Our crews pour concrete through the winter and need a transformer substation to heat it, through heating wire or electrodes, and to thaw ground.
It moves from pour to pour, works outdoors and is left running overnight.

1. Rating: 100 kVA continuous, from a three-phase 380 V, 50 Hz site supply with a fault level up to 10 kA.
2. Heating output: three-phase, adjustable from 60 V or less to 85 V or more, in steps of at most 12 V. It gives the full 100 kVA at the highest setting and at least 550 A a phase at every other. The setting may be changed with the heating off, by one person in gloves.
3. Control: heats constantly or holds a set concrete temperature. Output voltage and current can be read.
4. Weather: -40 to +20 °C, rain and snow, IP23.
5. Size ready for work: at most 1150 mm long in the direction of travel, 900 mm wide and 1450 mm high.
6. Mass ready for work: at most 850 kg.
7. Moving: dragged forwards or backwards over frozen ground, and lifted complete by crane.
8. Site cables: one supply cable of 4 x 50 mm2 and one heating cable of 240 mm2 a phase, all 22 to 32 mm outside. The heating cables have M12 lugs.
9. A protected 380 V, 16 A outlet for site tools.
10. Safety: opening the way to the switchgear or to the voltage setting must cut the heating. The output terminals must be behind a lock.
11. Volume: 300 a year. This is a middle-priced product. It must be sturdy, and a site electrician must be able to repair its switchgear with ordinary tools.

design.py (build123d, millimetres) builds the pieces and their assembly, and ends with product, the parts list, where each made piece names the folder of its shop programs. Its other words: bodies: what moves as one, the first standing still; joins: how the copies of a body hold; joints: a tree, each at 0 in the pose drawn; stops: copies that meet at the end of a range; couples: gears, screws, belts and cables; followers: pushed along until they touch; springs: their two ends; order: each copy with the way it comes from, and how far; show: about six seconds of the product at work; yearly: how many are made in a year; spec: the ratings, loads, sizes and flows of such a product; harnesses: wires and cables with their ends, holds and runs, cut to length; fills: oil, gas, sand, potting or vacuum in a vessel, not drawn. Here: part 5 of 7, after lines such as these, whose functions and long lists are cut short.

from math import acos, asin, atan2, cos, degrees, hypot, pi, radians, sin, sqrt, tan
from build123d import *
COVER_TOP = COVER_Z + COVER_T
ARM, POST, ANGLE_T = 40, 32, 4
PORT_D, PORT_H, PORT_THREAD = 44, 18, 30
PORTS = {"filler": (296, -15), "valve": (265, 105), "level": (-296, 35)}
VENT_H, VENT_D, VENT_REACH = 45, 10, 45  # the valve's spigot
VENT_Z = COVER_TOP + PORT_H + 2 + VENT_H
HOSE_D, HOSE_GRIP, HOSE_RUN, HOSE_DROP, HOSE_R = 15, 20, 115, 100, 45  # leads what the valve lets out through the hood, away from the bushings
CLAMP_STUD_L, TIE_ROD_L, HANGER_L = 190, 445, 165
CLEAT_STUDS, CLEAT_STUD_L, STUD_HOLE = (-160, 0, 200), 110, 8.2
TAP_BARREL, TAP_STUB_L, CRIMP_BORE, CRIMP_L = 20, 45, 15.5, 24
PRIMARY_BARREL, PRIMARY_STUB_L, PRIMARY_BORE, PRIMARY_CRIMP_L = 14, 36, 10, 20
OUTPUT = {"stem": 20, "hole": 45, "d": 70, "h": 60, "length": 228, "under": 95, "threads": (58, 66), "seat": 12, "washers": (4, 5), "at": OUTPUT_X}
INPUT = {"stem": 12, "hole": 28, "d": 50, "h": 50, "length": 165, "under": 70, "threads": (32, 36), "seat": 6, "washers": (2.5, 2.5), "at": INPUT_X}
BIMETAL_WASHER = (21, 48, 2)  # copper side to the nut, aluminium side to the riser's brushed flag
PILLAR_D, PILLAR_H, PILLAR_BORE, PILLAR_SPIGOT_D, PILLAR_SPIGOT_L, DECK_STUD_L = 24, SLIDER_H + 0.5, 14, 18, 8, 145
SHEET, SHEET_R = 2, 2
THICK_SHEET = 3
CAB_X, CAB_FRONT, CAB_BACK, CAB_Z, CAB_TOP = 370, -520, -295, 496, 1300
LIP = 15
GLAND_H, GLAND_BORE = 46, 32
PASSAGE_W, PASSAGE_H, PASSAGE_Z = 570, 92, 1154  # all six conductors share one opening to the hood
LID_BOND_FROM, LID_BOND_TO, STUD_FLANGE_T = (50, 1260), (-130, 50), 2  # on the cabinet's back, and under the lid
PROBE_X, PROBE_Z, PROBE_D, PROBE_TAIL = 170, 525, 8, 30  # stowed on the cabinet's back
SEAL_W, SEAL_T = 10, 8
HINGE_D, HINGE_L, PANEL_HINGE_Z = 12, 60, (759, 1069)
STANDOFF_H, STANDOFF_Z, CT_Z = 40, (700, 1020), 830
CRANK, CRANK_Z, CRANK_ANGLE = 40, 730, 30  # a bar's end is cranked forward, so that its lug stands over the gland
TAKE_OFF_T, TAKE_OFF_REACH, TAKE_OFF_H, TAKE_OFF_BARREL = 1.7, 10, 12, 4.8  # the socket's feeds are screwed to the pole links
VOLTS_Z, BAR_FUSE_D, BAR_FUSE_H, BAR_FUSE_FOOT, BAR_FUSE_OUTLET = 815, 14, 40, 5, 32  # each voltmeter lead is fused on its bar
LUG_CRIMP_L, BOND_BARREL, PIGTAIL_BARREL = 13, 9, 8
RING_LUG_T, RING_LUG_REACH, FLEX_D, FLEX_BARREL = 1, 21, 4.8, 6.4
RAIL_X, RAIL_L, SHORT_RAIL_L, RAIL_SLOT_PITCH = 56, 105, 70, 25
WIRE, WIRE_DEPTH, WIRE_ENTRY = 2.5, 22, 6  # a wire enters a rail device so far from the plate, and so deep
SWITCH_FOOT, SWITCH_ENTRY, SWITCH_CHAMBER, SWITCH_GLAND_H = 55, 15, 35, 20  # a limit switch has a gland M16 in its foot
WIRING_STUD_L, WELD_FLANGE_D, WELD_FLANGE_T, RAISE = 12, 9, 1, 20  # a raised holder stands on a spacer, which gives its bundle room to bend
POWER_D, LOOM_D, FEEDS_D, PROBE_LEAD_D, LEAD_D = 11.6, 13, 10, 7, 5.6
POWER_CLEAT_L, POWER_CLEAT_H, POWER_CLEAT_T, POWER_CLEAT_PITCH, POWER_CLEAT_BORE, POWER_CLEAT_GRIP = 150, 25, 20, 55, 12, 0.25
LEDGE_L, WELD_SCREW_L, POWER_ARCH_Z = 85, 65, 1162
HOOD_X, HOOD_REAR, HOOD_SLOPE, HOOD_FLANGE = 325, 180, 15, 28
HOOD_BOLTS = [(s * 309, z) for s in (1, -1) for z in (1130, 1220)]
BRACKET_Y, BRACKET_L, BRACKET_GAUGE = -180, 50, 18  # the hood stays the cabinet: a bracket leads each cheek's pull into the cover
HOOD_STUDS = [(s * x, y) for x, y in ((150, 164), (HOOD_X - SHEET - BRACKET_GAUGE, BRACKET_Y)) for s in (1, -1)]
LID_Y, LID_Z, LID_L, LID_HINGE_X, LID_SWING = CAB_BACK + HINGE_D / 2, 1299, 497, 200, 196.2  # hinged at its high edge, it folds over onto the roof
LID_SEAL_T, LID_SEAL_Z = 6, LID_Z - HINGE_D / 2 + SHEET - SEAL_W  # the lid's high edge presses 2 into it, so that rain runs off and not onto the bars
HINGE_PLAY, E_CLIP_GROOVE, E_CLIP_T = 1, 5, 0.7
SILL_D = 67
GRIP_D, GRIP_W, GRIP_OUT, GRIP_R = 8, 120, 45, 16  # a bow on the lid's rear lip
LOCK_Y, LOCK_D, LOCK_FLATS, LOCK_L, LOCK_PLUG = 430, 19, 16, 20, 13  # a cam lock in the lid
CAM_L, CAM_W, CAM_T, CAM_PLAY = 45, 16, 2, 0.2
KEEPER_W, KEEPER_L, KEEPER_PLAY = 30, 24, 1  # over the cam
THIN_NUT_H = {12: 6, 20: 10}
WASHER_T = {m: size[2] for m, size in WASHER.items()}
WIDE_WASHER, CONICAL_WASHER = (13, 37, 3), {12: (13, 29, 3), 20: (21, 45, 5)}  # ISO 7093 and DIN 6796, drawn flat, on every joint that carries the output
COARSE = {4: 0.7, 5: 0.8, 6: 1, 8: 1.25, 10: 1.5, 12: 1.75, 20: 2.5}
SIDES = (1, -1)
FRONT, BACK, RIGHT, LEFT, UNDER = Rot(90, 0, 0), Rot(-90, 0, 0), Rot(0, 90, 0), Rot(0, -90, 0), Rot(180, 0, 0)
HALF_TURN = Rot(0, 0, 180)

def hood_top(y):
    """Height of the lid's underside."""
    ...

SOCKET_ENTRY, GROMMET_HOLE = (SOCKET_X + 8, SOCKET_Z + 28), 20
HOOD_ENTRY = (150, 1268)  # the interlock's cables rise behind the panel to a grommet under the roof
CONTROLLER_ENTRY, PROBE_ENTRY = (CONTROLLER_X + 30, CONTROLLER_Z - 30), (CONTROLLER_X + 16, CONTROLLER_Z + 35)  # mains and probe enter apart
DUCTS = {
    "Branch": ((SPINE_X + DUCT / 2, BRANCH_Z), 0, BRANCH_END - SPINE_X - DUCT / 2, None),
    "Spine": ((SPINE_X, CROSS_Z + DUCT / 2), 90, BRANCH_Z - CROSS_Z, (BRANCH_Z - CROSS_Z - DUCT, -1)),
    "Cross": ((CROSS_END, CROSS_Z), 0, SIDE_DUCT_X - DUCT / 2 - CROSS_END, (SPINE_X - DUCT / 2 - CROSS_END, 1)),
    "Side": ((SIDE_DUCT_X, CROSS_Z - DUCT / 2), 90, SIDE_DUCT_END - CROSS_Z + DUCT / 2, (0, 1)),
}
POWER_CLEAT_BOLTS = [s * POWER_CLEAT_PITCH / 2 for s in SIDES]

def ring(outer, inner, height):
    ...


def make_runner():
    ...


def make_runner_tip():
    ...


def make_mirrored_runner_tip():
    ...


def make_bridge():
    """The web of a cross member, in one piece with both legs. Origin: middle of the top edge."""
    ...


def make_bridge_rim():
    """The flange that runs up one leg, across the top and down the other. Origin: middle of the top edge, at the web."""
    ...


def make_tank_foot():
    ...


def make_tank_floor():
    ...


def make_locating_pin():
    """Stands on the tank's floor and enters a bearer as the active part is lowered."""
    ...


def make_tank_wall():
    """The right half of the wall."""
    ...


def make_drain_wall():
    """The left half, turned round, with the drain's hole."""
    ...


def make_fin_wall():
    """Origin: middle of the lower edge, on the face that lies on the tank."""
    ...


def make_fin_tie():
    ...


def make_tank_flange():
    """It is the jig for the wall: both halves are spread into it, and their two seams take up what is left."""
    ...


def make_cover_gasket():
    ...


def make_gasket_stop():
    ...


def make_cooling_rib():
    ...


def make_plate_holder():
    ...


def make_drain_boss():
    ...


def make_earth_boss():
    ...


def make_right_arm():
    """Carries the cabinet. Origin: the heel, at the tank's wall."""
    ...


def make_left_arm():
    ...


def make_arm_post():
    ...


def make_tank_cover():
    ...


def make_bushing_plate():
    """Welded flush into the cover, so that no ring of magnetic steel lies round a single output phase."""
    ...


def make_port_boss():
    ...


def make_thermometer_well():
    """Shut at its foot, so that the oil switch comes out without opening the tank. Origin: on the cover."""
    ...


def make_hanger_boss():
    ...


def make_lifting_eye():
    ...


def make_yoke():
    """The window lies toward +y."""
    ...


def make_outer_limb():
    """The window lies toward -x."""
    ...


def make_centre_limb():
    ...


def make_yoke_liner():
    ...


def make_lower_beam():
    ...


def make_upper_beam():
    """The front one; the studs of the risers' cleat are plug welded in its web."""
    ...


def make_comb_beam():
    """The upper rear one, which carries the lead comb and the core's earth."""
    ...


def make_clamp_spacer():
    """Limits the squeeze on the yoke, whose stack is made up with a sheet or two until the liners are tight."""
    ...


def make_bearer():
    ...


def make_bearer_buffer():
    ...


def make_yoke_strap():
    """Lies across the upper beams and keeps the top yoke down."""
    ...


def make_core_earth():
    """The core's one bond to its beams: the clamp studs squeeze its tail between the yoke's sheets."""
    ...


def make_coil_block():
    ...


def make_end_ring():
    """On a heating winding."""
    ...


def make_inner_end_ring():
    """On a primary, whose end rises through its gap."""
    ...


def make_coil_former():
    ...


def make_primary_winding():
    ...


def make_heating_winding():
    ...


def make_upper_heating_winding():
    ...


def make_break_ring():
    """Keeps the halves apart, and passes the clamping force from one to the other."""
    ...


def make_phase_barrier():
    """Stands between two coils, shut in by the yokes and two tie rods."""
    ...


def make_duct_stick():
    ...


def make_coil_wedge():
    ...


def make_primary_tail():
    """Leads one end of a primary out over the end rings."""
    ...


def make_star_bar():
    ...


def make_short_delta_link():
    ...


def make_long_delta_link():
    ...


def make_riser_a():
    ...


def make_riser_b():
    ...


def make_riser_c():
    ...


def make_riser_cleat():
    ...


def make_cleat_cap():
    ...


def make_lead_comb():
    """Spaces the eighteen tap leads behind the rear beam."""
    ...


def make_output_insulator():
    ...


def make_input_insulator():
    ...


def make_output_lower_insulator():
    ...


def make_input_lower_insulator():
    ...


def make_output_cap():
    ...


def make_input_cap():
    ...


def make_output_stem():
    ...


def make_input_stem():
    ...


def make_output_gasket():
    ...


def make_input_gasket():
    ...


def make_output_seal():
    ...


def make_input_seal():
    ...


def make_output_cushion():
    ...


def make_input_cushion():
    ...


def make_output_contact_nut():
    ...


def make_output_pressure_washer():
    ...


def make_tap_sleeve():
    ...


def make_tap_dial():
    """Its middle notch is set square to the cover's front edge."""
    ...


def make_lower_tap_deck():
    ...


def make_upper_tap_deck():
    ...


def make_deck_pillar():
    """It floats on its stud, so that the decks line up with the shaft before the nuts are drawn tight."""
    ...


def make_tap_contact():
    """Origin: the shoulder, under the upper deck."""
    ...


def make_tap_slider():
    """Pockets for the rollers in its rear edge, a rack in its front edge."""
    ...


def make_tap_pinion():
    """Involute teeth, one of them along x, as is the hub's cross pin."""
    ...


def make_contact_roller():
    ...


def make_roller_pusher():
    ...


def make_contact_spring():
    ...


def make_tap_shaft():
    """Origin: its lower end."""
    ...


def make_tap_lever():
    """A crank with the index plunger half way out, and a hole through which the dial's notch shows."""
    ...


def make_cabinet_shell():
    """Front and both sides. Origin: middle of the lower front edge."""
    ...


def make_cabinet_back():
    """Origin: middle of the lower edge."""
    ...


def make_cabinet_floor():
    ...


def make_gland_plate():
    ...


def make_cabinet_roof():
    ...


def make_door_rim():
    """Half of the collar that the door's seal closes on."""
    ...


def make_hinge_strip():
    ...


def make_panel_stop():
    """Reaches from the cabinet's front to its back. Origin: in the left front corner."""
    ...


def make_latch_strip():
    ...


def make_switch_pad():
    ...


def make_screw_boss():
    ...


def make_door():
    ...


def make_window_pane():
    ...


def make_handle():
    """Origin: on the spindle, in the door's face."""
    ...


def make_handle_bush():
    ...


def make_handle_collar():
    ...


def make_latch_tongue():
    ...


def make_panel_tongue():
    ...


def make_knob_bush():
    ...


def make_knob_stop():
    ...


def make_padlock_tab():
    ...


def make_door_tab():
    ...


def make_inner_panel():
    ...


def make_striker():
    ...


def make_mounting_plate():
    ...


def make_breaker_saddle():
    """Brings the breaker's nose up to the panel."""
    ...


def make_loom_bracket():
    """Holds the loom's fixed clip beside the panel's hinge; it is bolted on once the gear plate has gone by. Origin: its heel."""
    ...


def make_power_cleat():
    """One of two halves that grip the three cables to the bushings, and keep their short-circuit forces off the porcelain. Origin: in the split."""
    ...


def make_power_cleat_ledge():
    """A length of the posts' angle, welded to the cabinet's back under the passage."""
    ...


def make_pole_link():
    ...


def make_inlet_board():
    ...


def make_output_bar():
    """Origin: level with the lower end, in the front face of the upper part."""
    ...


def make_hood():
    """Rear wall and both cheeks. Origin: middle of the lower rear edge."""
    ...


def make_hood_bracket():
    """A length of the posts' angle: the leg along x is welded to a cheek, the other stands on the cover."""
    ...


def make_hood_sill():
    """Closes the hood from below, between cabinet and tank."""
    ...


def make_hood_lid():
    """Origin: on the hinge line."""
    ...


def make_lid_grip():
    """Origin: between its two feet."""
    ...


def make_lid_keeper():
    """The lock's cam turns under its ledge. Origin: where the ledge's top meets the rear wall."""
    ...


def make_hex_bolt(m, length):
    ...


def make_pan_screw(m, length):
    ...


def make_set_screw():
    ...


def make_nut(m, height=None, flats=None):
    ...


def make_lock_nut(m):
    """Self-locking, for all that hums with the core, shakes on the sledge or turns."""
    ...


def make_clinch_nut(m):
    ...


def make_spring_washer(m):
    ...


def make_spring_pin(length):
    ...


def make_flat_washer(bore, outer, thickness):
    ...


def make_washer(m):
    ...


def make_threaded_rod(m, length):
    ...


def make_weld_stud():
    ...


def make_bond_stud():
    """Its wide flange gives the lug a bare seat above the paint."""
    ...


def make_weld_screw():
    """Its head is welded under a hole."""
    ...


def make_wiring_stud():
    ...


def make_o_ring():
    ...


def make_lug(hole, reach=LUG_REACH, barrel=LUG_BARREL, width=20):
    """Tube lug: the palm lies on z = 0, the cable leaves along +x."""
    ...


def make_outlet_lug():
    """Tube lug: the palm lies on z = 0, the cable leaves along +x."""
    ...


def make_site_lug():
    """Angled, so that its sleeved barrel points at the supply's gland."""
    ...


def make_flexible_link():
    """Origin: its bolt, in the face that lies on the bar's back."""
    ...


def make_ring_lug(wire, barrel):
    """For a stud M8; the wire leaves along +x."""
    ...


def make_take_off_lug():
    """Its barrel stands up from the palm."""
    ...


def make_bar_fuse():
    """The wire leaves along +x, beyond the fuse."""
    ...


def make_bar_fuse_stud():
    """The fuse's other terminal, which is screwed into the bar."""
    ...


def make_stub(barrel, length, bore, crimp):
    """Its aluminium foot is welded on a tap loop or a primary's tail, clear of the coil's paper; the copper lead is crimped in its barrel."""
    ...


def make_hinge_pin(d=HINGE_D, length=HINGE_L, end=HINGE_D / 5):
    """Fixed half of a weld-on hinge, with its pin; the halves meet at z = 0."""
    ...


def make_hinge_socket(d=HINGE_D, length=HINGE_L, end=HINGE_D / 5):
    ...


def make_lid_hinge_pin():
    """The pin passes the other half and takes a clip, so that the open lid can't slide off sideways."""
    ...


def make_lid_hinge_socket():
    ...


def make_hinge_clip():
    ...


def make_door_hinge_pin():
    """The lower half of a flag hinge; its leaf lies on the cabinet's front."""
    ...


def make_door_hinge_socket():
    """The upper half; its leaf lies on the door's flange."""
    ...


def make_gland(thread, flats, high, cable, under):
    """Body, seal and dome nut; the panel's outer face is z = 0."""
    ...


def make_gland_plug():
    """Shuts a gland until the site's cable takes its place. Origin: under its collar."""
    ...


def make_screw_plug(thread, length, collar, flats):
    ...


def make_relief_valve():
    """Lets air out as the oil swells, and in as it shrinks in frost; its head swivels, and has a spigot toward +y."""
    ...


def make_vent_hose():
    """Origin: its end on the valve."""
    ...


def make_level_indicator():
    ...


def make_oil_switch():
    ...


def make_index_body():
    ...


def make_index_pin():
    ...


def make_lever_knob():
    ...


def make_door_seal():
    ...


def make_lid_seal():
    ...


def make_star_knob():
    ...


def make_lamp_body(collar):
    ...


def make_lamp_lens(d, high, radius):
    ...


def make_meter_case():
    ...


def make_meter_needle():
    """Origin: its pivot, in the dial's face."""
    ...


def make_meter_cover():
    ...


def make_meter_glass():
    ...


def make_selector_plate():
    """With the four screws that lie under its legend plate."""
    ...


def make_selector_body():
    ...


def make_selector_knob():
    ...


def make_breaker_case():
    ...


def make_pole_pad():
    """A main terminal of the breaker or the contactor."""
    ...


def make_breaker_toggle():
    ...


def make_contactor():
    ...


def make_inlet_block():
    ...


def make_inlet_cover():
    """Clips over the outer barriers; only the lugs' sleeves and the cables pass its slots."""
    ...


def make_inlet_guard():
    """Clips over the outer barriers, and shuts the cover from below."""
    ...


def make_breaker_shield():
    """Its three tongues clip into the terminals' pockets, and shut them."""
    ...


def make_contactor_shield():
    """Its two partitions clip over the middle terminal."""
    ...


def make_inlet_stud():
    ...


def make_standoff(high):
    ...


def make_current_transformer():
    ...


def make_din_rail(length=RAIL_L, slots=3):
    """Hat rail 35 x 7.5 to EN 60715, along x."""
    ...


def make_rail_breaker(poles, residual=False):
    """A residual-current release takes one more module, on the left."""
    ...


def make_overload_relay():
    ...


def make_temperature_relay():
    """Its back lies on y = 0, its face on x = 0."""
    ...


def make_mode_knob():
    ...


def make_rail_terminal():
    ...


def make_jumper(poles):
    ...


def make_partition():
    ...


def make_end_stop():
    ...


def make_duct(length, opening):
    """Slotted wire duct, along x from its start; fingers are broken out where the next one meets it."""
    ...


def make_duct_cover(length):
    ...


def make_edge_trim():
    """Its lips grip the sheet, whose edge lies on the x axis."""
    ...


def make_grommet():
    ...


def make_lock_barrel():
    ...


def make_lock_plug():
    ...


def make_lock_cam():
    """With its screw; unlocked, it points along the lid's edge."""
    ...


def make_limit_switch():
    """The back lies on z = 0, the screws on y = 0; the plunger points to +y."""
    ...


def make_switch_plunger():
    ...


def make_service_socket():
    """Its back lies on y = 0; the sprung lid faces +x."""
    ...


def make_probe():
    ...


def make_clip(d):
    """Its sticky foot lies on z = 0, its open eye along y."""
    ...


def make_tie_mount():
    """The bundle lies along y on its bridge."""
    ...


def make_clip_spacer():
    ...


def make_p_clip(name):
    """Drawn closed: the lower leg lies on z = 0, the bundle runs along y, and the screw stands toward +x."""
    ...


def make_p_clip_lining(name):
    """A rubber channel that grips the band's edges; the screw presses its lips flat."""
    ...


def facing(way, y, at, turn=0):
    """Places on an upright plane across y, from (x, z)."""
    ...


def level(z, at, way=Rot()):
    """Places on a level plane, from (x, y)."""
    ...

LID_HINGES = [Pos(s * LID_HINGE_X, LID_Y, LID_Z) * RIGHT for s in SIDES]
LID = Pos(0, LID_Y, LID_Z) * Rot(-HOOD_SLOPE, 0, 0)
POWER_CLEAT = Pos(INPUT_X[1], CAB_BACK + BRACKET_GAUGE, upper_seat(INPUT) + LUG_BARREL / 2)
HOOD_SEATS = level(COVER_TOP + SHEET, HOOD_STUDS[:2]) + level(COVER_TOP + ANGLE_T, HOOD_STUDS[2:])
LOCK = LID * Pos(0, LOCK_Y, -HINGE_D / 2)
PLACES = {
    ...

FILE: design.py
    "Power cleat bolt": [POWER_CLEAT * Pos(x, 0, -POWER_CLEAT_H - ANGLE_T) for x in POWER_CLEAT_BOLTS],
    "Power cleat nut": [POWER_CLEAT * Pos(x, 0, POWER_CLEAT_H + WASHER_T[6]) for x in POWER_CLEAT_BOLTS],
    "Edge trim": [Pos(0, CAB_BACK - SHEET / 2, PASSAGE_Z - PASSAGE_H / 2)],
    "Socket grommet": facing(BACK, CAB_BACK, [SOCKET_ENTRY]),
    "Relay grommet": facing(BACK, CAB_BACK, [CONTROLLER_ENTRY, PROBE_ENTRY]),
    "Hood grommet": facing(BACK, CAB_BACK, [HOOD_ENTRY]),

    "Hood": [Pos(0, HOOD_REAR, COVER_TOP)],
    "Hood bracket": [turn * Pos(HOOD_X - SHEET, s * BRACKET_Y, COVER_TOP) * FRONT * Rot(0, 0, 90) for s, turn in zip(SIDES, (Rot(), HALF_TURN))],
    "Hood sill": [Pos(0, CAB_BACK + SILL_D / 2, COVER_TOP)],
    "Hood lid": [LID],
    "Lid grip": [LID * Pos(0, LID_L, GRIP_D / 2 + 1.5 - HINGE_D / 2 - LIP)],
    "Vent grommet": facing(BACK, HOOD_REAR, [(PORTS["valve"][0], VENT_Z)]),
    "Vent hose": [Pos(*PORTS["valve"], VENT_Z) * Pos(0, VENT_REACH - HOSE_GRIP)],
    "Lid seal": facing(BACK, CAB_BACK, [(0, LID_SEAL_Z + SEAL_W / 2)]),
    "Lid keeper": [Pos(0, HOOD_REAR - SHEET, hood_top(HOOD_REAR - SHEET) - (LOCK_L + CAM_PLAY - KEEPER_PLAY - SHEET - THICK_SHEET) / cos(radians(HOOD_SLOPE)))],
    "Lock barrel": [LOCK],
    "Lock plug": [LOCK],
    "Lock nut": [LOCK * Pos(0, 0, -SHEET) * UNDER],
    "Lock cam": [LOCK * Pos(0, 0, -LOCK_L - CAM_PLAY)],
    "Lid hinge pin": LID_HINGES,
    "Lid hinge socket": LID_HINGES,
    "Hinge clip": [hinge * Pos(0, 0, HINGE_L / 2 + HINGE_PLAY) for hinge in LID_HINGES],
    "Hood bolt": facing(FRONT, CAB_BACK - SHEET, HOOD_BOLTS),
    "Hood nut": facing(BACK, CAB_BACK + SHEET, HOOD_BOLTS),
    "Hood stud": level(COVER_TOP, HOOD_STUDS),
    "Hood stud washer": HOOD_SEATS,
    "Hood stud nut": [seat * Pos(0, 0, WASHER_T[8]) for seat in HOOD_SEATS],
}


def placed(name, piece):
    return [place * piece for place in PLACES[name]]


if __name__ == "__main__":
    assembly = Compound(children=[
        *placed("Runner", make_runner()),  # Runner
        *placed("Runner tip", make_runner_tip()),  # Runner tip
        *placed("Mirrored runner tip", make_mirrored_runner_tip()),  # Mirrored runner tip
        *placed("Bridge", make_bridge()),  # Bridge
        *placed("Bridge rim", make_bridge_rim()),  # Bridge rim
        *placed("Foot bolt", make_hex_bolt(12, 65)),  # Foot bolt
        *placed("Foot washer", make_washer(12)),  # Foot washer
        *placed("Foot nut", make_lock_nut(12)),  # Foot nut
        *placed("Tank foot", make_tank_foot()),  # Tank foot
        *placed("Tank floor", make_tank_floor()),  # Tank floor
        *placed("Locating pin", make_locating_pin()),  # Locating pin
        *placed("Tank wall", make_tank_wall()),  # Tank wall
        *placed("Drain wall", make_drain_wall()),  # Drain wall
        *placed("Tank flange", make_tank_flange()),  # Tank flange
        *placed("Cooling rib", make_cooling_rib()),  # Cooling rib
        *placed("Fin wall", make_fin_wall()),  # Fin wall
        *placed("Fin tie", make_fin_tie()),  # Fin tie
        *placed("Plate holder", make_plate_holder()),  # Plate holder
        *placed("Drain boss", make_drain_boss()),  # Drain boss
        *placed("Drain ring", ring(20, 16.2, 1.5)),  # Drain ring
        *placed("Drain plug", make_screw_plug(16, 12, 21, 17)),  # Drain plug
        *placed("Earth boss", make_earth_boss()),  # Earth boss
        *placed("Earth lug", make_lug(10.5, barrel=PIGTAIL_BARREL)),  # Earth lug
        *placed("Earth washer", make_spring_washer(10)),  # Earth washer
        *placed("Earth bolt", make_hex_bolt(10, 16)),  # Earth bolt
        *placed("Right arm", make_right_arm()),  # Right arm
        *placed("Left arm", make_left_arm()),  # Left arm
        *placed("Arm post", make_arm_post()),  # Arm post
        *placed("Cover gasket", make_cover_gasket()),  # Cover gasket
        *placed("Gasket stop", make_gasket_stop()),  # Gasket stop
        *placed("Tank cover", make_tank_cover()),  # Tank cover
        *placed("Bushing plate", make_bushing_plate()),  # Bushing plate
        *placed("Cover bolt", make_hex_bolt(10, 40)),  # Cover bolt
        *placed("Cover washer", make_washer(10)),  # Cover washer
        *placed("Cover nut", make_nut(10)),  # Cover nut
        *placed("Lifting eye", make_lifting_eye()),  # Lifting eye
        *placed("Hanger boss", make_hanger_boss()),  # Hanger boss
        *placed("Port boss", make_port_boss()),  # Port boss
        *placed("Port ring", ring(36, 30.2, 2)),  # Port ring
        *placed("Filler plug", make_screw_plug(PORT_THREAD, 16, 36, 24)),  # Filler plug
        *placed("Relief valve", make_relief_valve()),  # Relief valve
        *placed("Level indicator", make_level_indicator()),  # Level indicator
        *placed("Thermometer well", make_thermometer_well()),  # Thermometer well
        *placed("Oil switch", make_oil_switch()),  # Oil switch

        *placed("Yoke", make_yoke()),  # Yoke
        *placed("Outer limb", make_outer_limb()),  # Outer limb
        *placed("Centre limb", make_centre_limb()),  # Centre limb
        *placed("Yoke liner", make_yoke_liner()),  # Yoke liner
        *placed("Lower beam", make_lower_beam()),  # Lower beam
        *placed("Upper beam", make_upper_beam()),  # Upper beam
        *placed("Comb beam", make_comb_beam()),  # Comb beam
        *placed("Clamp spacer", make_clamp_spacer()),  # Clamp spacer
        *placed("Clamp stud", make_threaded_rod(12, CLAMP_STUD_L)),  # Clamp stud
        *placed("Clamp washer", make_washer(12)),  # Clamp washer
        *placed("Clamp nut", make_lock_nut(12)),  # Clamp nut
        *placed("Tie rod", make_threaded_rod(12, TIE_ROD_L)),  # Tie rod
        *placed("Tie nut", make_lock_nut(12)),  # Tie nut
        *placed("Bearer", make_bearer()),  # Bearer
        *placed("Bearer buffer", make_bearer_buffer()),  # Bearer buffer
        *placed("Bearer washer", make_washer(12)),  # Bearer washer
        *placed("Bearer bolt", make_hex_bolt(12, 40)),  # Bearer bolt
        *placed("Bearer nut", make_lock_nut(12)),  # Bearer nut
        *placed("Hanger stud", make_threaded_rod(12, HANGER_L)),  # Hanger stud
        *placed("Hanger washer", make_washer(12)),  # Hanger washer
        *placed("Hanger nut", make_nut(12)),  # Hanger nut
        *placed("Hanger lock nut", make_lock_nut(12)),  # Hanger lock nut
        *placed("Yoke strap", make_yoke_strap()),  # Yoke strap
        *placed("Core earth", make_core_earth()),  # Core earth
        *placed("Core earth screw", make_pan_screw(6, 16)),  # Core earth screw
        *placed("Core earth nut", make_lock_nut(6)),  # Core earth nut
        *placed("Coil block", make_coil_block()),  # Coil block
        *placed("End ring", make_end_ring()),  # End ring
        *placed("Inner end ring", make_inner_end_ring()),  # Inner end ring
        *placed("Coil former", make_coil_former()),  # Coil former
        *placed("Primary winding", make_primary_winding()),  # Primary winding
        *placed("Heating winding", make_heating_winding()),  # Heating winding
        *placed("Upper heating winding", make_upper_heating_winding()),  # Upper heating winding
        *placed("Break ring", make_break_ring()),  # Break ring
        *placed("Phase barrier", make_phase_barrier()),  # Phase barrier
        *placed("Duct stick", make_duct_stick()),  # Duct stick
        *placed("Coil wedge", make_coil_wedge()),  # Coil wedge
        *placed("Primary tail", make_primary_tail()),  # Primary tail
        *placed("Star bar", make_star_bar()),  # Star bar
        *placed("Tap stub", make_stub(TAP_BARREL, TAP_STUB_L, CRIMP_BORE, CRIMP_L)),  # Tap stub
        *placed("Primary stub", make_stub(PRIMARY_BARREL, PRIMARY_STUB_L, PRIMARY_BORE, PRIMARY_CRIMP_L)),  # Primary stub
        *placed("Long delta link", make_long_delta_link()),  # Long delta link
        *placed("Short delta link", make_short_delta_link()),  # Short delta link
        *placed("Riser A", make_riser_a()),  # Riser A
        *placed("Riser B", make_riser_b()),  # Riser B
        *placed("Riser C", make_riser_c()),  # Riser C
        *placed("Riser cleat", make_riser_cleat()),  # Riser cleat
        *placed("Cleat cap", make_cleat_cap()),  # Cleat cap
        *placed("Lead comb", make_lead_comb()),  # Lead comb
        *placed("Cleat washer", make_washer(8)),  # Cleat washer
        *placed("Cleat stud", make_threaded_rod(8, CLEAT_STUD_L)),  # Cleat stud
        *placed("Cleat nut", make_lock_nut(8)),  # Cleat nut
        *placed("Output top nut", make_nut(20)),  # Output top nut
        *placed("Output top spring washer", make_flat_washer(*CONICAL_WASHER[20])),  # Output top spring washer
        *placed("Output top washer", make_output_pressure_washer()),  # Output top washer
        *placed("Output lock nut", make_output_contact_nut()),  # Output lock nut
        *placed("Output cap nut", make_nut(20, THIN_NUT_H[20])),  # Output cap nut
        *placed("Output cap", make_output_cap()),  # Output cap
        *placed("Output seal", make_output_seal()),  # Output seal
        *placed("Output insulator", make_output_insulator()),  # Output insulator
        *placed("Output gasket", make_output_gasket()),  # Output gasket
        *placed("Output stem", make_output_stem()),  # Output stem
        *placed("Output cushion", make_output_cushion()),  # Output cushion
        *placed("Output lower insulator", make_output_lower_insulator()),  # Output lower insulator
        *placed("Output collar washer", make_washer(20)),  # Output collar washer
        *placed("Output collar nut", make_output_contact_nut()),  # Output collar nut
        *placed("Output lead washer", make_output_pressure_washer()),  # Output lead washer
        *placed("Output lead spring washer", make_flat_washer(*CONICAL_WASHER[20])),  # Output lead spring washer
        *placed("Output lead nut", make_nut(20)),  # Output lead nut
        *placed("Riser washer", make_flat_washer(*BIMETAL_WASHER)),  # Riser washer
        *placed("Input top nut", make_nut(12)),  # Input top nut
        *placed("Input top spring washer", make_spring_washer(12)),  # Input top spring washer
        *placed("Input top washer", make_washer(12)),  # Input top washer
        *placed("Input lock nut", make_nut(12, THIN_NUT_H[12])),  # Input lock nut
        *placed("Input cap nut", make_nut(12, THIN_NUT_H[12])),  # Input cap nut
        *placed("Input cap", make_input_cap()),  # Input cap
        *placed("Input seal", make_input_seal()),  # Input seal
        *placed("Input insulator", make_input_insulator()),  # Input insulator
        *placed("Input gasket", make_input_gasket()),  # Input gasket
        *placed("Input stem", make_input_stem()),  # Input stem
        *placed("Input cushion", make_input_cushion()),  # Input cushion
        *placed("Input lower insulator", make_input_lower_insulator()),  # Input lower insulator
        *placed("Input collar washer", make_washer(12)),  # Input collar washer
        *placed("Input collar nut", make_nut(12, THIN_NUT_H[12])),  # Input collar nut
        *placed("Input lead washer", make_washer(12)),  # Input lead washer
        *placed("Input lead spring washer", make_spring_washer(12)),  # Input lead spring washer
        *placed("Input lead nut", make_nut(12)),  # Input lead nut
        *placed("Bushing lug", make_lug(13)),  # Bushing lug
        *placed("Primary lug", make_lug(13)),  # Primary lug
        *placed("Tap sleeve", make_tap_sleeve()),  # Tap sleeve
        *placed("Tap dial", make_tap_dial()),  # Tap dial
        *placed("Stop pin", make_spring_pin(20)),  # Stop pin
        *placed("Deck stud", make_threaded_rod(12, DECK_STUD_L)),  # Deck stud
        *placed("Deck washer", make_washer(12)),  # Deck washer
        *placed("Deck nut", make_nut(12)),  # Deck nut
        *placed("Deck lock nut", make_lock_nut(12)),  # Deck lock nut
        *placed("Lower tap deck", make_lower_tap_deck()),  # Lower tap deck
        *placed("Upper tap deck", make_upper_tap_deck()),  # Upper tap deck
        *placed("Deck pillar", make_deck_pillar()),  # Deck pillar
        *placed("Tap contact", make_tap_contact()),  # Tap contact
        *placed("Tap washer", make_washer(8)),  # Tap washer
        *placed("Tap nut", make_lock_nut(8)),  # Tap nut
        *placed("Tap shaft", make_tap_shaft()),  # Tap shaft
        *placed("Shaft seal", make_o_ring()),  # Shaft seal
        *placed("Tap pinion", make_tap_pinion()),  # Tap pinion
        *placed("Tap slider", make_tap_slider()),  # Tap slider
        *placed("Drive pin", make_spring_pin(28)),  # Drive pin
        *placed("Contact spring", make_contact_spring()),  # Contact spring
        *placed("Roller pusher", make_roller_pusher()),  # Roller pusher
        *placed("Contact roller", make_contact_roller()),  # Contact roller
        *placed("Lever shim", ring(28, 20.2, 1)),  # Lever shim
        *placed("Tap lever", make_tap_lever()),  # Tap lever
        *placed("Lever knob", make_lever_knob()),  # Lever knob
        *placed("Index body", make_index_body()),  # Index body
        *placed("Index pin", make_index_pin()),  # Index pin
        *placed("Cabinet shell", make_cabinet_shell()),  # Cabinet shell
        *placed("Cabinet back", make_cabinet_back()),  # Cabinet back
        *placed("Cabinet floor", make_cabinet_floor()),  # Cabinet floor
        *placed("Cabinet roof", make_cabinet_roof()),  # Cabinet roof
        *placed("Door rim", make_door_rim()),  # Door rim
        *placed("Hinge strip", make_hinge_strip()),  # Hinge strip
        *placed("Panel stop", make_panel_stop()),  # Panel stop
        *placed("Latch strip", make_latch_strip()),  # Latch strip
        *placed("Screw boss", make_screw_boss()),  # Screw boss
        *placed("Cabinet bolt", make_hex_bolt(8, 20)),  # Cabinet bolt
        *placed("Cabinet washer", make_washer(8)),  # Cabinet washer
        *placed("Cabinet nut", make_lock_nut(8)),  # Cabinet nut
        *placed("Gland plate", make_gland_plate()),  # Gland plate
        *placed("Gland plate bolt", make_hex_bolt(6, 16)),  # Gland plate bolt
        *placed("Gland plate nut", make_lock_nut(6)),  # Gland plate nut
        *placed("Large gland", make_gland(40, 53, GLAND_H, GLAND_BORE, 14)),  # Large gland
        *placed("Gland plug", make_gland_plug()),  # Gland plug
        *placed("Large gland nut", make_nut(40, 9.5, 50)),  # Large gland nut
        *placed("Small gland", make_gland(20, 27, 38, 7, 9)),  # Small gland
        *placed("Small gland nut", make_nut(20, 6, 26)),  # Small gland nut
        *placed("Side lamp", make_lamp_body(36)),  # Side lamp
        *placed("Side lamp lens", make_lamp_lens(34, 20, 14)),  # Side lamp lens
        *placed("Side lamp nut", ring(29, 22, 5)),  # Side lamp nut
        *placed("Bond stud", make_bond_stud()),  # Bond stud
        *placed("Bond lug", make_lug(8.4, barrel=BOND_BARREL, width=16)),  # Bond lug
        *placed("Pigtail lug", make_lug(8.4, barrel=PIGTAIL_BARREL, width=16)),  # Pigtail lug
        *placed("Ring lug", make_ring_lug(WIRE, TAKE_OFF_BARREL)),  # Ring lug
        *placed("Flex lug", make_ring_lug(FLEX_D, FLEX_BARREL)),  # Flex lug
        *placed("Bond nut", make_lock_nut(8)),  # Bond nut
        *placed("Service socket", make_service_socket()),  # Service socket
        *placed("Socket screw", make_pan_screw(5, 12)),  # Socket screw
        *placed("Temperature relay", make_temperature_relay()),  # Temperature relay
        *placed("Mode knob", make_mode_knob()),  # Mode knob
        *placed("Relay screw", make_pan_screw(5, 12)),  # Relay screw
        *placed("Probe clip", make_clip(PROBE_D)),  # Probe clip
        *placed("Temperature probe", make_probe()),  # Temperature probe
        *placed("Door", make_door()),  # Door
        *placed("Door seal", make_door_seal()),  # Door seal
        *placed("Door hinge pin", make_door_hinge_pin()),  # Door hinge pin
        *placed("Door hinge socket", make_door_hinge_socket()),  # Door hinge socket
        *placed("Window pane", make_window_pane()),  # Window pane
        *placed("Window screw", make_pan_screw(4, 10)),  # Window screw
        *placed("Window nut", make_nut(4)),  # Window nut
        *placed("Handle", make_handle()),  # Handle
        *placed("Handle collar", make_handle_collar()),  # Handle collar
        *placed("Handle bush", make_handle_bush()),  # Handle bush
        *placed("Latch tongue", make_latch_tongue()),  # Latch tongue
        *placed("Tongue nut", make_lock_nut(10)),  # Tongue nut
        *placed("Door tab", make_door_tab()),  # Door tab
        *placed("Padlock tab", make_padlock_tab()),  # Padlock tab
        *placed("Inner panel", make_inner_panel()),  # Inner panel
        *placed("Panel hinge pin", make_hinge_pin()),  # Panel hinge pin
        *placed("Panel hinge socket", make_hinge_socket()),  # Panel hinge socket
        *placed("Striker", make_striker()),  # Striker
        *placed("Star knob", make_star_knob()),  # Star knob
        *placed("Knob bush", make_knob_bush()),  # Knob bush
        *placed("Knob wave washer", make_flat_washer(8.4, 16, 0.5)),  # Knob wave washer
        *placed("Knob stop", make_knob_stop()),  # Knob stop
        *placed("Panel tongue", make_panel_tongue()),  # Panel tongue
        *placed("Knob nut", make_nut(8)),  # Knob nut
        *placed("Supply lamp", make_lamp_body(29)),  # Supply lamp
        *placed("Supply lamp lens", make_lamp_lens(27, 12, 3.5)),  # Supply lamp lens
        *placed("Supply lamp nut", ring(29, 22, 5)),  # Supply lamp nut
        *placed("Ammeter case", make_meter_case()),  # Ammeter case
        *placed("Voltmeter case", make_meter_case()),  # Voltmeter case
        *placed("Ammeter needle", make_meter_needle()),  # Ammeter needle
        *placed("Voltmeter needle", make_meter_needle()),  # Voltmeter needle
        *placed("Ammeter cover", make_meter_cover()),  # Ammeter cover
        *placed("Voltmeter cover", make_meter_cover()),  # Voltmeter cover
        *placed("Ammeter glass", make_meter_glass()),  # Ammeter glass
        *placed("Voltmeter glass", make_meter_glass()),  # Voltmeter glass
        *placed("Meter nut", make_nut(4)),  # Meter nut
        *placed("Meter terminal nut", make_lock_nut(5)),  # Meter terminal nut
        *placed("Amps selector plate", make_selector_plate()),  # Amps selector plate
        *placed("Volts selector plate", make_selector_plate()),  # Volts selector plate
        *placed("Amps selector body", make_selector_body()),  # Amps selector body
        *placed("Volts selector body", make_selector_body()),  # Volts selector body
        *placed("Amps selector knob", make_selector_knob()),  # Amps selector knob
        *placed("Volts selector knob", make_selector_knob()),  # Volts selector knob
        *placed("Limit switch", make_limit_switch()),  # Limit switch
        *placed("Switch plunger", make_switch_plunger()),  # Switch plunger
        *placed("Switch gland", make_gland(16, 19, SWITCH_GLAND_H, LEAD_D, 8)),  # Switch gland
        *placed("Switch pad", make_switch_pad()),  # Switch pad
        *placed("Switch screw", make_pan_screw(4, 35)),  # Switch screw
        *placed("Mounting plate", make_mounting_plate()),  # Mounting plate
        *placed("Gear nut", make_clinch_nut(6)),  # Gear nut
        *placed("Rail nut", make_clinch_nut(5)),  # Rail nut
        *placed("Duct nut", make_clinch_nut(4)),  # Duct nut
        *placed("Plate bolt", make_hex_bolt(8, 12)),  # Plate bolt
        *placed("Standoff", make_standoff(STANDOFF_H)),  # Standoff
        *placed("Tall standoff", make_standoff(STANDOFF_H + CRANK)),  # Tall standoff
        *placed("Standoff bolt", make_hex_bolt(8, 12)),  # Standoff bolt
        *placed("Output bar", make_output_bar()),  # Output bar
        *placed("Flexible link", make_flexible_link()),  # Flexible link
        *placed("Bar fuse", make_bar_fuse()),  # Bar fuse
        *placed("Bar fuse stud", make_bar_fuse_stud()),  # Bar fuse stud
        *placed("Bar washer", make_washer(8)),  # Bar washer
        *placed("Bar bolt", make_hex_bolt(8, 20)),  # Bar bolt
        *placed("Current transformer", make_current_transformer()),  # Current transformer
        *placed("Transformer screw", make_set_screw()),  # Transformer screw
        *placed("Outlet bolt", make_hex_bolt(12, 45)),  # Outlet bolt
        *placed("Outlet lug", make_outlet_lug()),  # Outlet lug
        *placed("Outlet washer", make_flat_washer(*WIDE_WASHER)),  # Outlet washer
        *placed("Outlet spring washer", make_flat_washer(*CONICAL_WASHER[12])),  # Outlet spring washer
        *placed("Outlet nut", make_nut(12)),  # Outlet nut
        *placed("Breaker saddle", make_breaker_saddle()),  # Breaker saddle
        *placed("Saddle nut", make_clinch_nut(5)),  # Saddle nut
        *placed("Saddle screw", make_pan_screw(6, 10)),  # Saddle screw
        *placed("Breaker case", make_breaker_case()),  # Breaker case
        *placed("Breaker pad", make_pole_pad()),  # Breaker pad
        *placed("Breaker toggle", make_breaker_toggle()),  # Breaker toggle
        *placed("Breaker screw", make_pan_screw(5, 40)),  # Breaker screw
        *placed("Contactor", make_contactor()),  # Contactor
        *placed("Contactor pad", make_pole_pad()),  # Contactor pad
        *placed("Contactor screw", make_pan_screw(6, 16)),  # Contactor screw
        *placed("Pole link", make_pole_link()),  # Pole link
        *placed("Take-off lug", make_take_off_lug()),  # Take-off lug
        *placed("Take-off screw", make_pan_screw(5, 8)),  # Take-off screw
        *placed("Pole lug", make_lug(8.4)),  # Pole lug
        *placed("Pole washer", make_washer(8)),  # Pole washer
        *placed("Pole spring washer", make_spring_washer(8)),  # Pole spring washer
        *placed("Pole bolt", make_hex_bolt(8, 16)),  # Pole bolt
        *placed("Breaker shield", make_breaker_shield()),  # Breaker shield
        *placed("Contactor shield", make_contactor_shield()),  # Contactor shield
        *placed("Inlet board", make_inlet_board()),  # Inlet board
        *placed("Inlet block", make_inlet_block()),  # Inlet block
        *placed("Inlet stud", make_inlet_stud()),  # Inlet stud
        *placed("Inlet screw", make_pan_screw(6, 30)),  # Inlet screw
        *placed("Inlet lug", make_lug(8.4)),  # Inlet lug
        *placed("Site lug", make_site_lug()),  # Site lug
        *placed("Inlet washer", make_washer(8)),  # Inlet washer
        *placed("Inlet spring washer", make_spring_washer(8)),  # Inlet spring washer
        *placed("Inlet nut", make_nut(8)),  # Inlet nut
        *placed("Inlet cover", make_inlet_cover()),  # Inlet cover
        *placed("Inlet guard", make_inlet_guard()),  # Inlet guard
        *placed("DIN rail", make_din_rail()),  # DIN rail
        *placed("Short DIN rail", make_din_rail(SHORT_RAIL_L, 2)),  # Short DIN rail
        *placed("Rail screw", make_pan_screw(5, 8)),  # Rail screw
        *placed("Overload relay", make_overload_relay()),  # Overload relay
        *placed("Control breaker", make_rail_breaker(1)),  # Control breaker
        *placed("Socket breaker", make_rail_breaker(3, residual=True)),  # Socket breaker
        *placed("Rail terminal", make_rail_terminal()),  # Rail terminal
        *placed("Earth terminal", make_rail_terminal()),  # Earth terminal
        *placed("Triple jumper", make_jumper(3)),  # Triple jumper
        *placed("Double jumper", make_jumper(2)),  # Double jumper
        *placed("Partition", make_partition()),  # Partition
        *placed("End stop", make_end_stop()),  # End stop
        *placed("End stop screw", make_set_screw()),  # End stop screw
        *placed("Branch duct", make_duct(*DUCTS["Branch"][2:])),  # Branch duct
        *placed("Branch duct cover", make_duct_cover(DUCTS["Branch"][2])),  # Branch duct cover
        *placed("Spine duct", make_duct(*DUCTS["Spine"][2:])),  # Spine duct
        *placed("Spine duct cover", make_duct_cover(DUCTS["Spine"][2])),  # Spine duct cover
        *placed("Cross duct", make_duct(*DUCTS["Cross"][2:])),  # Cross duct
        *placed("Cross duct cover", make_duct_cover(DUCTS["Cross"][2])),  # Cross duct cover
        *placed("Side duct", make_duct(*DUCTS["Side"][2:])),  # Side duct
        *placed("Side duct cover", make_duct_cover(DUCTS["Side"][2])),  # Side duct cover
        *placed("Duct screw", make_pan_screw(4, 8)),  # Duct screw
        *placed("Tie mount", make_tie_mount()),  # Tie mount
        *placed("Mount nut", make_clinch_nut(5)),  # Mount nut
        *placed("Mount screw", make_pan_screw(5, 8)),  # Mount screw
        *placed("Wiring stud", make_wiring_stud()),  # Wiring stud
        *placed("Clip spacer", make_clip_spacer()),  # Clip spacer
        *placed("Lead clip", make_p_clip("Lead clip")),  # Lead clip
        *placed("Lead clip lining", make_p_clip_lining("Lead clip")),  # Lead clip lining
        *placed("Cable clip", make_p_clip("Cable clip")),  # Cable clip
        *placed("Cable clip lining", make_p_clip_lining("Cable clip")),  # Cable clip lining
        *placed("Bundle clip", make_p_clip("Bundle clip")),  # Bundle clip
        *placed("Bundle clip lining", make_p_clip_lining("Bundle clip")),  # Bundle clip lining
        *placed("Loom clip", make_p_clip("Loom clip")),  # Loom clip
        *placed("Loom clip lining", make_p_clip_lining("Loom clip")),  # Loom clip lining
        *placed("Wiring nut", make_lock_nut(5)),  # Wiring nut
        *placed("Loom bracket", make_loom_bracket()),  # Loom bracket
        *placed("Bracket stud", make_weld_stud()),  # Bracket stud
        *placed("Bracket washer", make_washer(8)),  # Bracket washer
        *placed("Bracket nut", make_lock_nut(8)),  # Bracket nut
        *placed("Power cleat ledge", make_power_cleat_ledge()),  # Power cleat ledge
        *placed("Power cleat", make_power_cleat()),  # Power cleat
        *placed("Power cleat washer", make_washer(6)),  # Power cleat washer
        *placed("Power cleat bolt", make_weld_screw()),  # Power cleat bolt
        *placed("Power cleat nut", make_lock_nut(6)),  # Power cleat nut
        *placed("Edge trim", make_edge_trim()),  # Edge trim
        *placed("Socket grommet", make_grommet()),  # Socket grommet
        *placed("Relay grommet", make_grommet()),  # Relay grommet
        *placed("Hood grommet", make_grommet()),  # Hood grommet
        *placed("Hood", make_hood()),  # Hood
        *placed("Hood bracket", make_hood_bracket()),  # Hood bracket
        *placed("Hood sill", make_hood_sill()),  # Hood sill
        *placed("Hood lid", make_hood_lid()),  # Hood lid
        *placed("Lid grip", make_lid_grip()),  # Lid grip
        *placed("Vent grommet", make_grommet()),  # Vent grommet
        *placed("Vent hose", make_vent_hose()),  # Vent hose
        *placed("Lid seal", make_lid_seal()),  # Lid seal
        *placed("Lid keeper", make_lid_keeper()),  # Lid keeper
        *placed("Lock barrel", make_lock_barrel()),  # Lock barrel
        *placed("Lock plug", make_lock_plug()),  # Lock plug
        *placed("Lock nut", make_nut(LOCK_D, 3, 22)),  # Lock nut
        *placed("Lock cam", make_lock_cam()),  # Lock cam
        *placed("Lid hinge pin", make_lid_hinge_pin()),  # Lid hinge pin
        *placed("Lid hinge socket", make_lid_hinge_socket()),  # Lid hinge socket
        *placed("Hinge clip", make_hinge_clip()),  # Hinge clip
        *placed("Hood bolt", make_hex_bolt(6, 16)),  # Hood bolt
        *placed("Hood nut", make_lock_nut(6)),  # Hood nut
        *placed("Hood stud", make_weld_stud()),  # Hood stud
        *placed("Hood stud washer", make_washer(8)),  # Hood stud washer
        *placed("Hood stud nut", make_lock_nut(8)),  # Hood stud nut
    ])


# Materials, finishes and bought units

def made(material, finish, *names, **more):
    return {name: {"folder": name.lower().replace(" ", "_"), "material": material, "finish": finish, **more} for name in names}


def standard(code, *names, **more):
    return {name: {"bought": code, **more} for name in names}


def unit(name, material, finish, grams, *threads):
    return {"bought": name, "material": material, "finish": finish, "grams": grams, **({"threads": list(threads)} if threads else {})}


def thread(d, pitch, start, end, at=(0, 0), male=False):
    """A thread along z."""
    return {"male": male, "d": d, "pitch": pitch, "from": [*at, start], "to": [*at, end]}


def stem_threads(kind):
    m, length, (lower, upper) = kind["stem"], kind["length"], kind["threads"]
    return [thread(m, COARSE[m], 0, lower, male=True), thread(m, COARSE[m], length, length - upper, male=True)]


STEEL, SHEET_STEEL, CONDUCTOR, LAMINATE = "mild steel S235", "steel DC01", "aluminium 1350", "phenolic laminate"
BLACK, RED = "#1c1b1a paint", "#f2402f paint"
WHITE, GREY, DARK = "white plastic", "light grey plastic", "black plastic"
PRESSBOARD, PAPER = "#c49a5c plastic", "#d9b684"
BRASS = {"material": "brass", "finish": "brass"}
BREAKER = "moulded-case breaker 3-pole 200 A 36 kA 400 V, frame 250, overload release set to 0.85 In, instantaneous at 16 In and short-delayed at 8 In, with undervoltage release 230 V and a clip-on terminal shield"  # rides through the inrush
CONTACTOR = "contactor 3-pole 185 A 400 V, coil 230 V AC, with a clip-on terminal shield"
INLET_BLOCK = "stud terminal block 4-pole 250 A 660 V, M8, with a clear clip-on cover"
METER_UNITS = {"Ammeter": "moving-iron panel ammeter 80 x 80, 5 A, scale 750 A", "Voltmeter": "moving-iron panel voltmeter 80 x 80, 100 V"}
SELECTOR_UNITS = {"Amps selector": "ammeter cam switch L1-L2-L3 with detents, make before break, shorts the idle current transformers, 32 A 400 V, plate 64 x 64",
                  "Volts selector": "voltmeter cam switch L1L2-L2L3-L3L1 with detents, break before make, 32 A 400 V, plate 64 x 64"}
LIMIT_SWITCH = "door position switch 31 wide, sprung plunger, 1 NC 1 NO, 240 V 3 A"
INDEX_PLUNGER = "index plunger M12x1.5, pin 6, travel 6, no rest position"
LARGE_HINGE, SMALL_HINGE = "weld-on flag hinge 14 x 64, lift-off", "weld-on barrel hinge 12 x 60, lift-off"
LID_HINGE = "weld-on barrel hinge 12 x 60, with a grooved through pin"
GLAND_M40, GLAND_M20 = "nylon gland M40 x 1.5 with locknut and blanking plug, for cable 22 to 32 mm", "nylon gland M20 x 1.5 with long dome and locknut, for cable 7 to 13 mm"
GREEN_LAMP, DOME_LAMP = "signal lamp 22 mm, LED, 230 V AC, green, screw terminals", "signal lamp 22 mm with dome 34, LED, 230 V AC, screw terminals"
CONTROLLER = "wall temperature controller 0 to 100 C, IP65, with display and hand-0-auto switch with detents, 230 V AC 3 W, contact 8 A"
BAR_FUSE = "screw-in busbar voltage tap M5 with a fuse 1 A 500 V, 50 kA"
CAM_LOCK = "keyed quarter-turn lock M19 x 20 with a screwed cam of 45"

PIECES = {
    **made(STEEL, BLACK, "Runner", "Runner tip", "Mirrored runner tip", "Bridge", "Bridge rim", "Tank foot", "Tank floor", "Tank wall", "Drain wall", "Tank flange",
           "Cooling rib", "Fin wall", "Fin tie", "Plate holder", "Drain boss", "Earth boss", "Right arm", "Left arm", "Arm post", "Tank cover", "Lifting eye", "Hanger boss",
           "Port boss", "Thermometer well", "Locating pin", "Tap sleeve", "Tap dial"),
    **made(STEEL, "grey paint", "Lower beam", "Upper beam", "Comb beam", "Clamp spacer"),
    **made(STEEL, "zinc steel", "Tap lever", "Gasket stop"),
    **made(STEEL, "zinc steel", "Output top washer", "Output lead washer", folder="output_pressure_washer"),
    **made(STEEL, "steel", "Tap pinion", "Deck pillar"),  # they stay under oil
    **made("stainless steel 304", BLACK, "Bushing plate"),
    **made("stainless steel 304", "stainless steel", "Tap shaft"),
    **made("grain-oriented electrical steel", "steel", "Yoke", "Outer limb", "Centre limb"),
    **made("pressboard", PRESSBOARD, "Yoke liner", "Phase barrier", "Output cushion", "Input cushion"),
    **made("laminated pressboard", PRESSBOARD, "End ring", "Inner end ring", "Break ring"),
    **made("insulation winding", PRESSBOARD, "Coil former"),
    **made("aluminium winding", f"{PAPER} plastic", "Primary winding", "Heating winding", "Upper heating winding"),
    **made("beech", "beech", "Bearer", "Coil block", "Duct stick", "Coil wedge", "Riser cleat", "Cleat cap", "Lead comb"),
    **made(CONDUCTOR, "aluminium", "Primary tail", "Star bar", "Long delta link", "Short delta link", "Riser A", "Riser B", "Riser C"),
    **made(CONDUCTOR, "tin", "Output bar"),
    **made("copper ETP", "tin", "Pole link"),
    **made("copper ETP", "tin", "Output stem", threads=stem_threads(OUTPUT)),
    **made("copper ETP", "tin", "Input stem", threads=stem_threads(INPUT)),
    **made("copper ETP", "silver", "Tap contact", "Contact roller"),
    **made("copper ETP", "copper", "Core earth"),
    **made("brass C360", "brass", "Output cap", "Input cap", "Roller pusher"),
    **made("brass C360", "tin", "Output lock nut", "Output collar nut", folder="output_contact_nut", threads=[thread(20, COARSE[20], 0, OUTPUT["seat"])]),
    **made("porcelain", "porcelain", "Output insulator", "Input insulator", "Output lower insulator", "Input lower insulator"),
    **made("rubber NBR", "black rubber", "Cover gasket", "Bearer buffer", "Output gasket", "Input gasket", "Output seal", "Input seal"),  # a low-temperature compound, as the shaft's rings, for -45 C
    **made(LAMINATE, "#b58a45 plastic", "Lower tap deck", "Upper tap deck", "Tap slider", "Inlet board", "Yoke strap"),
    **made("spring steel", "steel", "Contact spring"),
    **made(SHEET_STEEL, RED, "Cabinet shell", "Cabinet back", "Cabinet floor", "Cabinet roof", "Door rim", "Hinge strip", "Panel stop", "Latch strip", "Door", "Latch tongue",
           "Panel tongue", "Padlock tab", "Door tab", "Inner panel", "Mounting plate", "Breaker saddle", "Hood", "Hood sill", "Hood lid", "Lid keeper"),
    **made(STEEL, RED, "Screw boss", "Handle", "Handle collar", "Handle bush", "Knob bush", "Knob stop", "Striker", "Lid grip", "Hood bracket", "Switch pad"),
    **made("aluminium 5052-H32", RED, "Gland plate"),
    **made("acrylic", "clear", "Window pane"),
    **made(SHEET_STEEL, RED, "Loom bracket"),
    **made(STEEL, RED, "Power cleat ledge"),
    **made(LAMINATE, "#b58a45 plastic", "Power cleat"),

    # Screws and studs without a lock nut or spring washer are set with thread locker, but for the cover's, which are drawn onto their stops
    **standard("ISO4017 M12x65", "Foot bolt"),
    **standard("ISO4017 M12x40", "Bearer bolt"),
    **standard("ISO4017 M12x45", "Outlet bolt"),
    **standard("ISO4017 M10x40", "Cover bolt"),
    **standard("ISO4017 M10x16", "Earth bolt"),
    **standard("ISO4017 M8x20", "Cabinet bolt", "Bar bolt"),
    **standard("ISO4017 M8x16", "Pole bolt"),
    **standard("ISO4017 M8x12", "Plate bolt", "Standoff bolt"),
    **standard("ISO4017 M6x16", "Hood bolt", "Gland plate bolt"),
    **standard("ISO7045 M6x30", "Inlet screw"),
    **standard("ISO7045 M6x16", "Contactor screw", "Core earth screw"),
    **standard("ISO7045 M6x10", "Saddle screw"),
    **standard("ISO7045 M5x40", "Breaker screw"),
    **standard("ISO7045 M5x12", "Socket screw", "Relay screw"),
    **standard("ISO7045 M5x8", "Rail screw", "Take-off screw", "Mount screw"),
    **standard("ISO7045 M4x35", "Switch screw"),
    **standard("ISO7045 M4x10", "Window screw"),
    **standard("ISO7045 M4x8", "Duct screw"),
    **standard(f"ROD M12x{CLAMP_STUD_L}", "Clamp stud"),
    **standard(f"ROD M12x{TIE_ROD_L}", "Tie rod"),
    **standard(f"ROD M12x{HANGER_L}", "Hanger stud"),
    **standard(f"ROD M12x{DECK_STUD_L}", "Deck stud"),
    **standard(f"ROD M8x{CLEAT_STUD_L}", "Cleat stud", material=STEEL, finish="steel"),  # unplated, since it is welded
    **standard("ISO7040 M12", "Foot nut", "Clamp nut", "Tie nut", "Bearer nut", "Hanger lock nut", "Deck lock nut"),
    **standard("ISO7040 M10", "Tongue nut"),
    **standard("ISO7040 M8", "Tap nut", "Cleat nut", "Cabinet nut", "Bond nut", "Hood stud nut", "Bracket nut"),
    **standard("ISO7040 M6", "Hood nut", "Gland plate nut", "Core earth nut", "Power cleat nut"),
    **standard("ISO7040 M5", "Wiring nut", "Meter terminal nut"),
    **standard("CLINCH M6", "Gear nut"),
    **standard("CLINCH M5", "Rail nut", "Saddle nut", "Mount nut"),
    **standard("CLINCH M4", "Duct nut"),
    **standard("ISO4032 M12", "Hanger nut", "Deck nut", "Outlet nut"),
    **standard("ISO4032 M10", "Cover nut"),
    **standard("ISO4032 M8", "Inlet nut", "Knob nut"),
    **standard("ISO4032 M4", "Window nut", "Meter nut"),
    **standard("ISO4032 M20", "Output top nut", "Output lead nut", **BRASS),
    **standard("ISO4035 M20", "Output cap nut", **BRASS),
    **standard("ISO7089 M20", "Output collar washer", **BRASS),
    **standard("ISO4032 M12", "Input top nut", "Input lead nut", **BRASS),
    **standard("ISO4035 M12", "Input lock nut", "Input cap nut", "Input collar nut", **BRASS),

    **standard("ISO7089 M12", "Input top washer", "Input collar washer", "Input lead washer", **BRASS),
    **standard("ISO7089 M12", "Foot washer", "Clamp washer", "Bearer washer", "Hanger washer", "Deck washer"),
    **standard("ISO7089 M10", "Cover washer"),
    **standard("ISO7089 M8", "Tap washer", "Cleat washer", "Cabinet washer", "Bar washer", "Pole washer", "Inlet washer", "Hood stud washer", "Bracket washer"),
    **standard("ISO7089 M6", "Power cleat washer"),
    **standard("DIN137 M8", "Knob wave washer"),
    **standard(f"DIN6799 {E_CLIP_GROOVE}", "Hinge clip"),
    **standard("ISO4026 M4x20", "End stop screw", "Transformer screw"),
    **standard("ORING 16x2.5", "Shaft seal", material="rubber NBR"),

    **{name: unit("weld stud M8 x 20, ISO 13918 PT, steel 4.8, copper plated", STEEL, "copper plated steel", 6.55, thread(8, 1.25, 1, 20, male=True))
       for name in ("Hood stud", "Bracket stud")},
    "Bond stud": unit("earthing weld stud M8 x 20 with a flange of 16, steel 4.8, copper plated", STEEL, "copper plated steel", 9, thread(8, 1.25, STUD_FLANGE_T, 20, male=True)),
    "Power cleat bolt": unit(f"weld screw M6 x {WELD_SCREW_L}, DIN 34817, steel 8.8", STEEL, "steel", 15, thread(6, 1, 0, WELD_SCREW_L, male=True)),
    "Wiring stud": unit(f"weld stud M5 x {WIRING_STUD_L} with a large flange, steel 4.8, copper plated", STEEL, "copper plated steel", 1.9,
                        thread(5, 0.8, WELD_FLANGE_T, WIRING_STUD_L, male=True)),
    **dict.fromkeys(("Bushing lug", "Primary lug"), unit("bare ring terminal 50 mm2, M12", "copper, tinned", "tin", 16)),
    **dict.fromkeys(("Pole lug", "Inlet lug"), unit("tube cable lug 50 mm2, M8, with a shrink sleeve on its barrel", "copper, tinned", "tin", 17)),
    "Site lug": unit("tube cable lug 50 mm2, M8, angled 45 degrees, with a shrink sleeve on its barrel", "copper, tinned", "tin", 19),
    "Outlet lug": unit("tube cable lug 240 mm2, M12", "copper, tinned", "tin", 135),  # 2.7 A/mm2 at 650 A
    "Flexible link": unit("laminated flexible connector 40 x 10, 400 mm2, press-welded ends, holes 13.5 and 21", "copper, tinned", "tin", 1200),
    "Tap stub": unit("bimetal pin terminal 120 mm2, aluminium foot and copper barrel", "aluminium and copper", "aluminium", 45),
    "Primary stub": unit("bimetal pin terminal 50 mm2, aluminium foot and copper barrel", "aluminium and copper", "aluminium", 20),
    "Earth washer": unit("spring lock washer M10, DIN 127 B, 10.2 x 18.1 x 2.2", "zinc steel", "zinc steel", 2.6),
    "Earth lug": unit("tube cable lug 10 mm2, M10, with a shrink sleeve on its barrel", "copper, tinned", "tin", 11),
    "Pigtail lug": unit("tube cable lug 10 mm2, M8, with a shrink sleeve on its barrel", "copper, tinned", "tin", 10),
    "Bond lug": unit("tube cable lug 25 mm2, M8", "copper, tinned", "tin", 11),
    "Take-off lug": unit("ring terminal 1.5 to 2.5 mm2, M5, angled 90 degrees", "copper, tinned", "tin", 2),
    "Bar fuse": unit(BAR_FUSE, "PA6-GF30 V0", DARK, 9, thread(5, 0.8, BAR_FUSE_FOOT, 2 * BAR_FUSE_FOOT + 2)),
    "Bar fuse stud": unit(BAR_FUSE, "brass, tinned", "tin", 6, thread(5, 0.8, 0, -8, male=True), thread(5, 0.8, BAR_FUSE_FOOT, 2 * BAR_FUSE_FOOT, male=True)),
    "Ring lug": unit("ring terminal 1.5 to 2.5 mm2, M8", "copper, tinned", "tin", 2),
    "Flex lug": unit("ring terminal 4 to 6 mm2, M8", "copper, tinned", "tin", 3),
    "Stop pin": unit("slotted spring pin ISO 8752 5 x 20, heavy duty, 17.54 kN", "spring steel", "oiled spring steel", 1.82),
    "Drive pin": unit("slotted spring pin ISO 8752 5 x 28, heavy duty, 17.54 kN", "spring steel", "oiled spring steel", 2.57),
    **dict.fromkeys(("Output top spring washer", "Output lead spring washer"), unit("conical spring washer M20, DIN 6796, 21 x 45 x 5", "spring steel, zinc plated", "zinc steel", 48.8)),
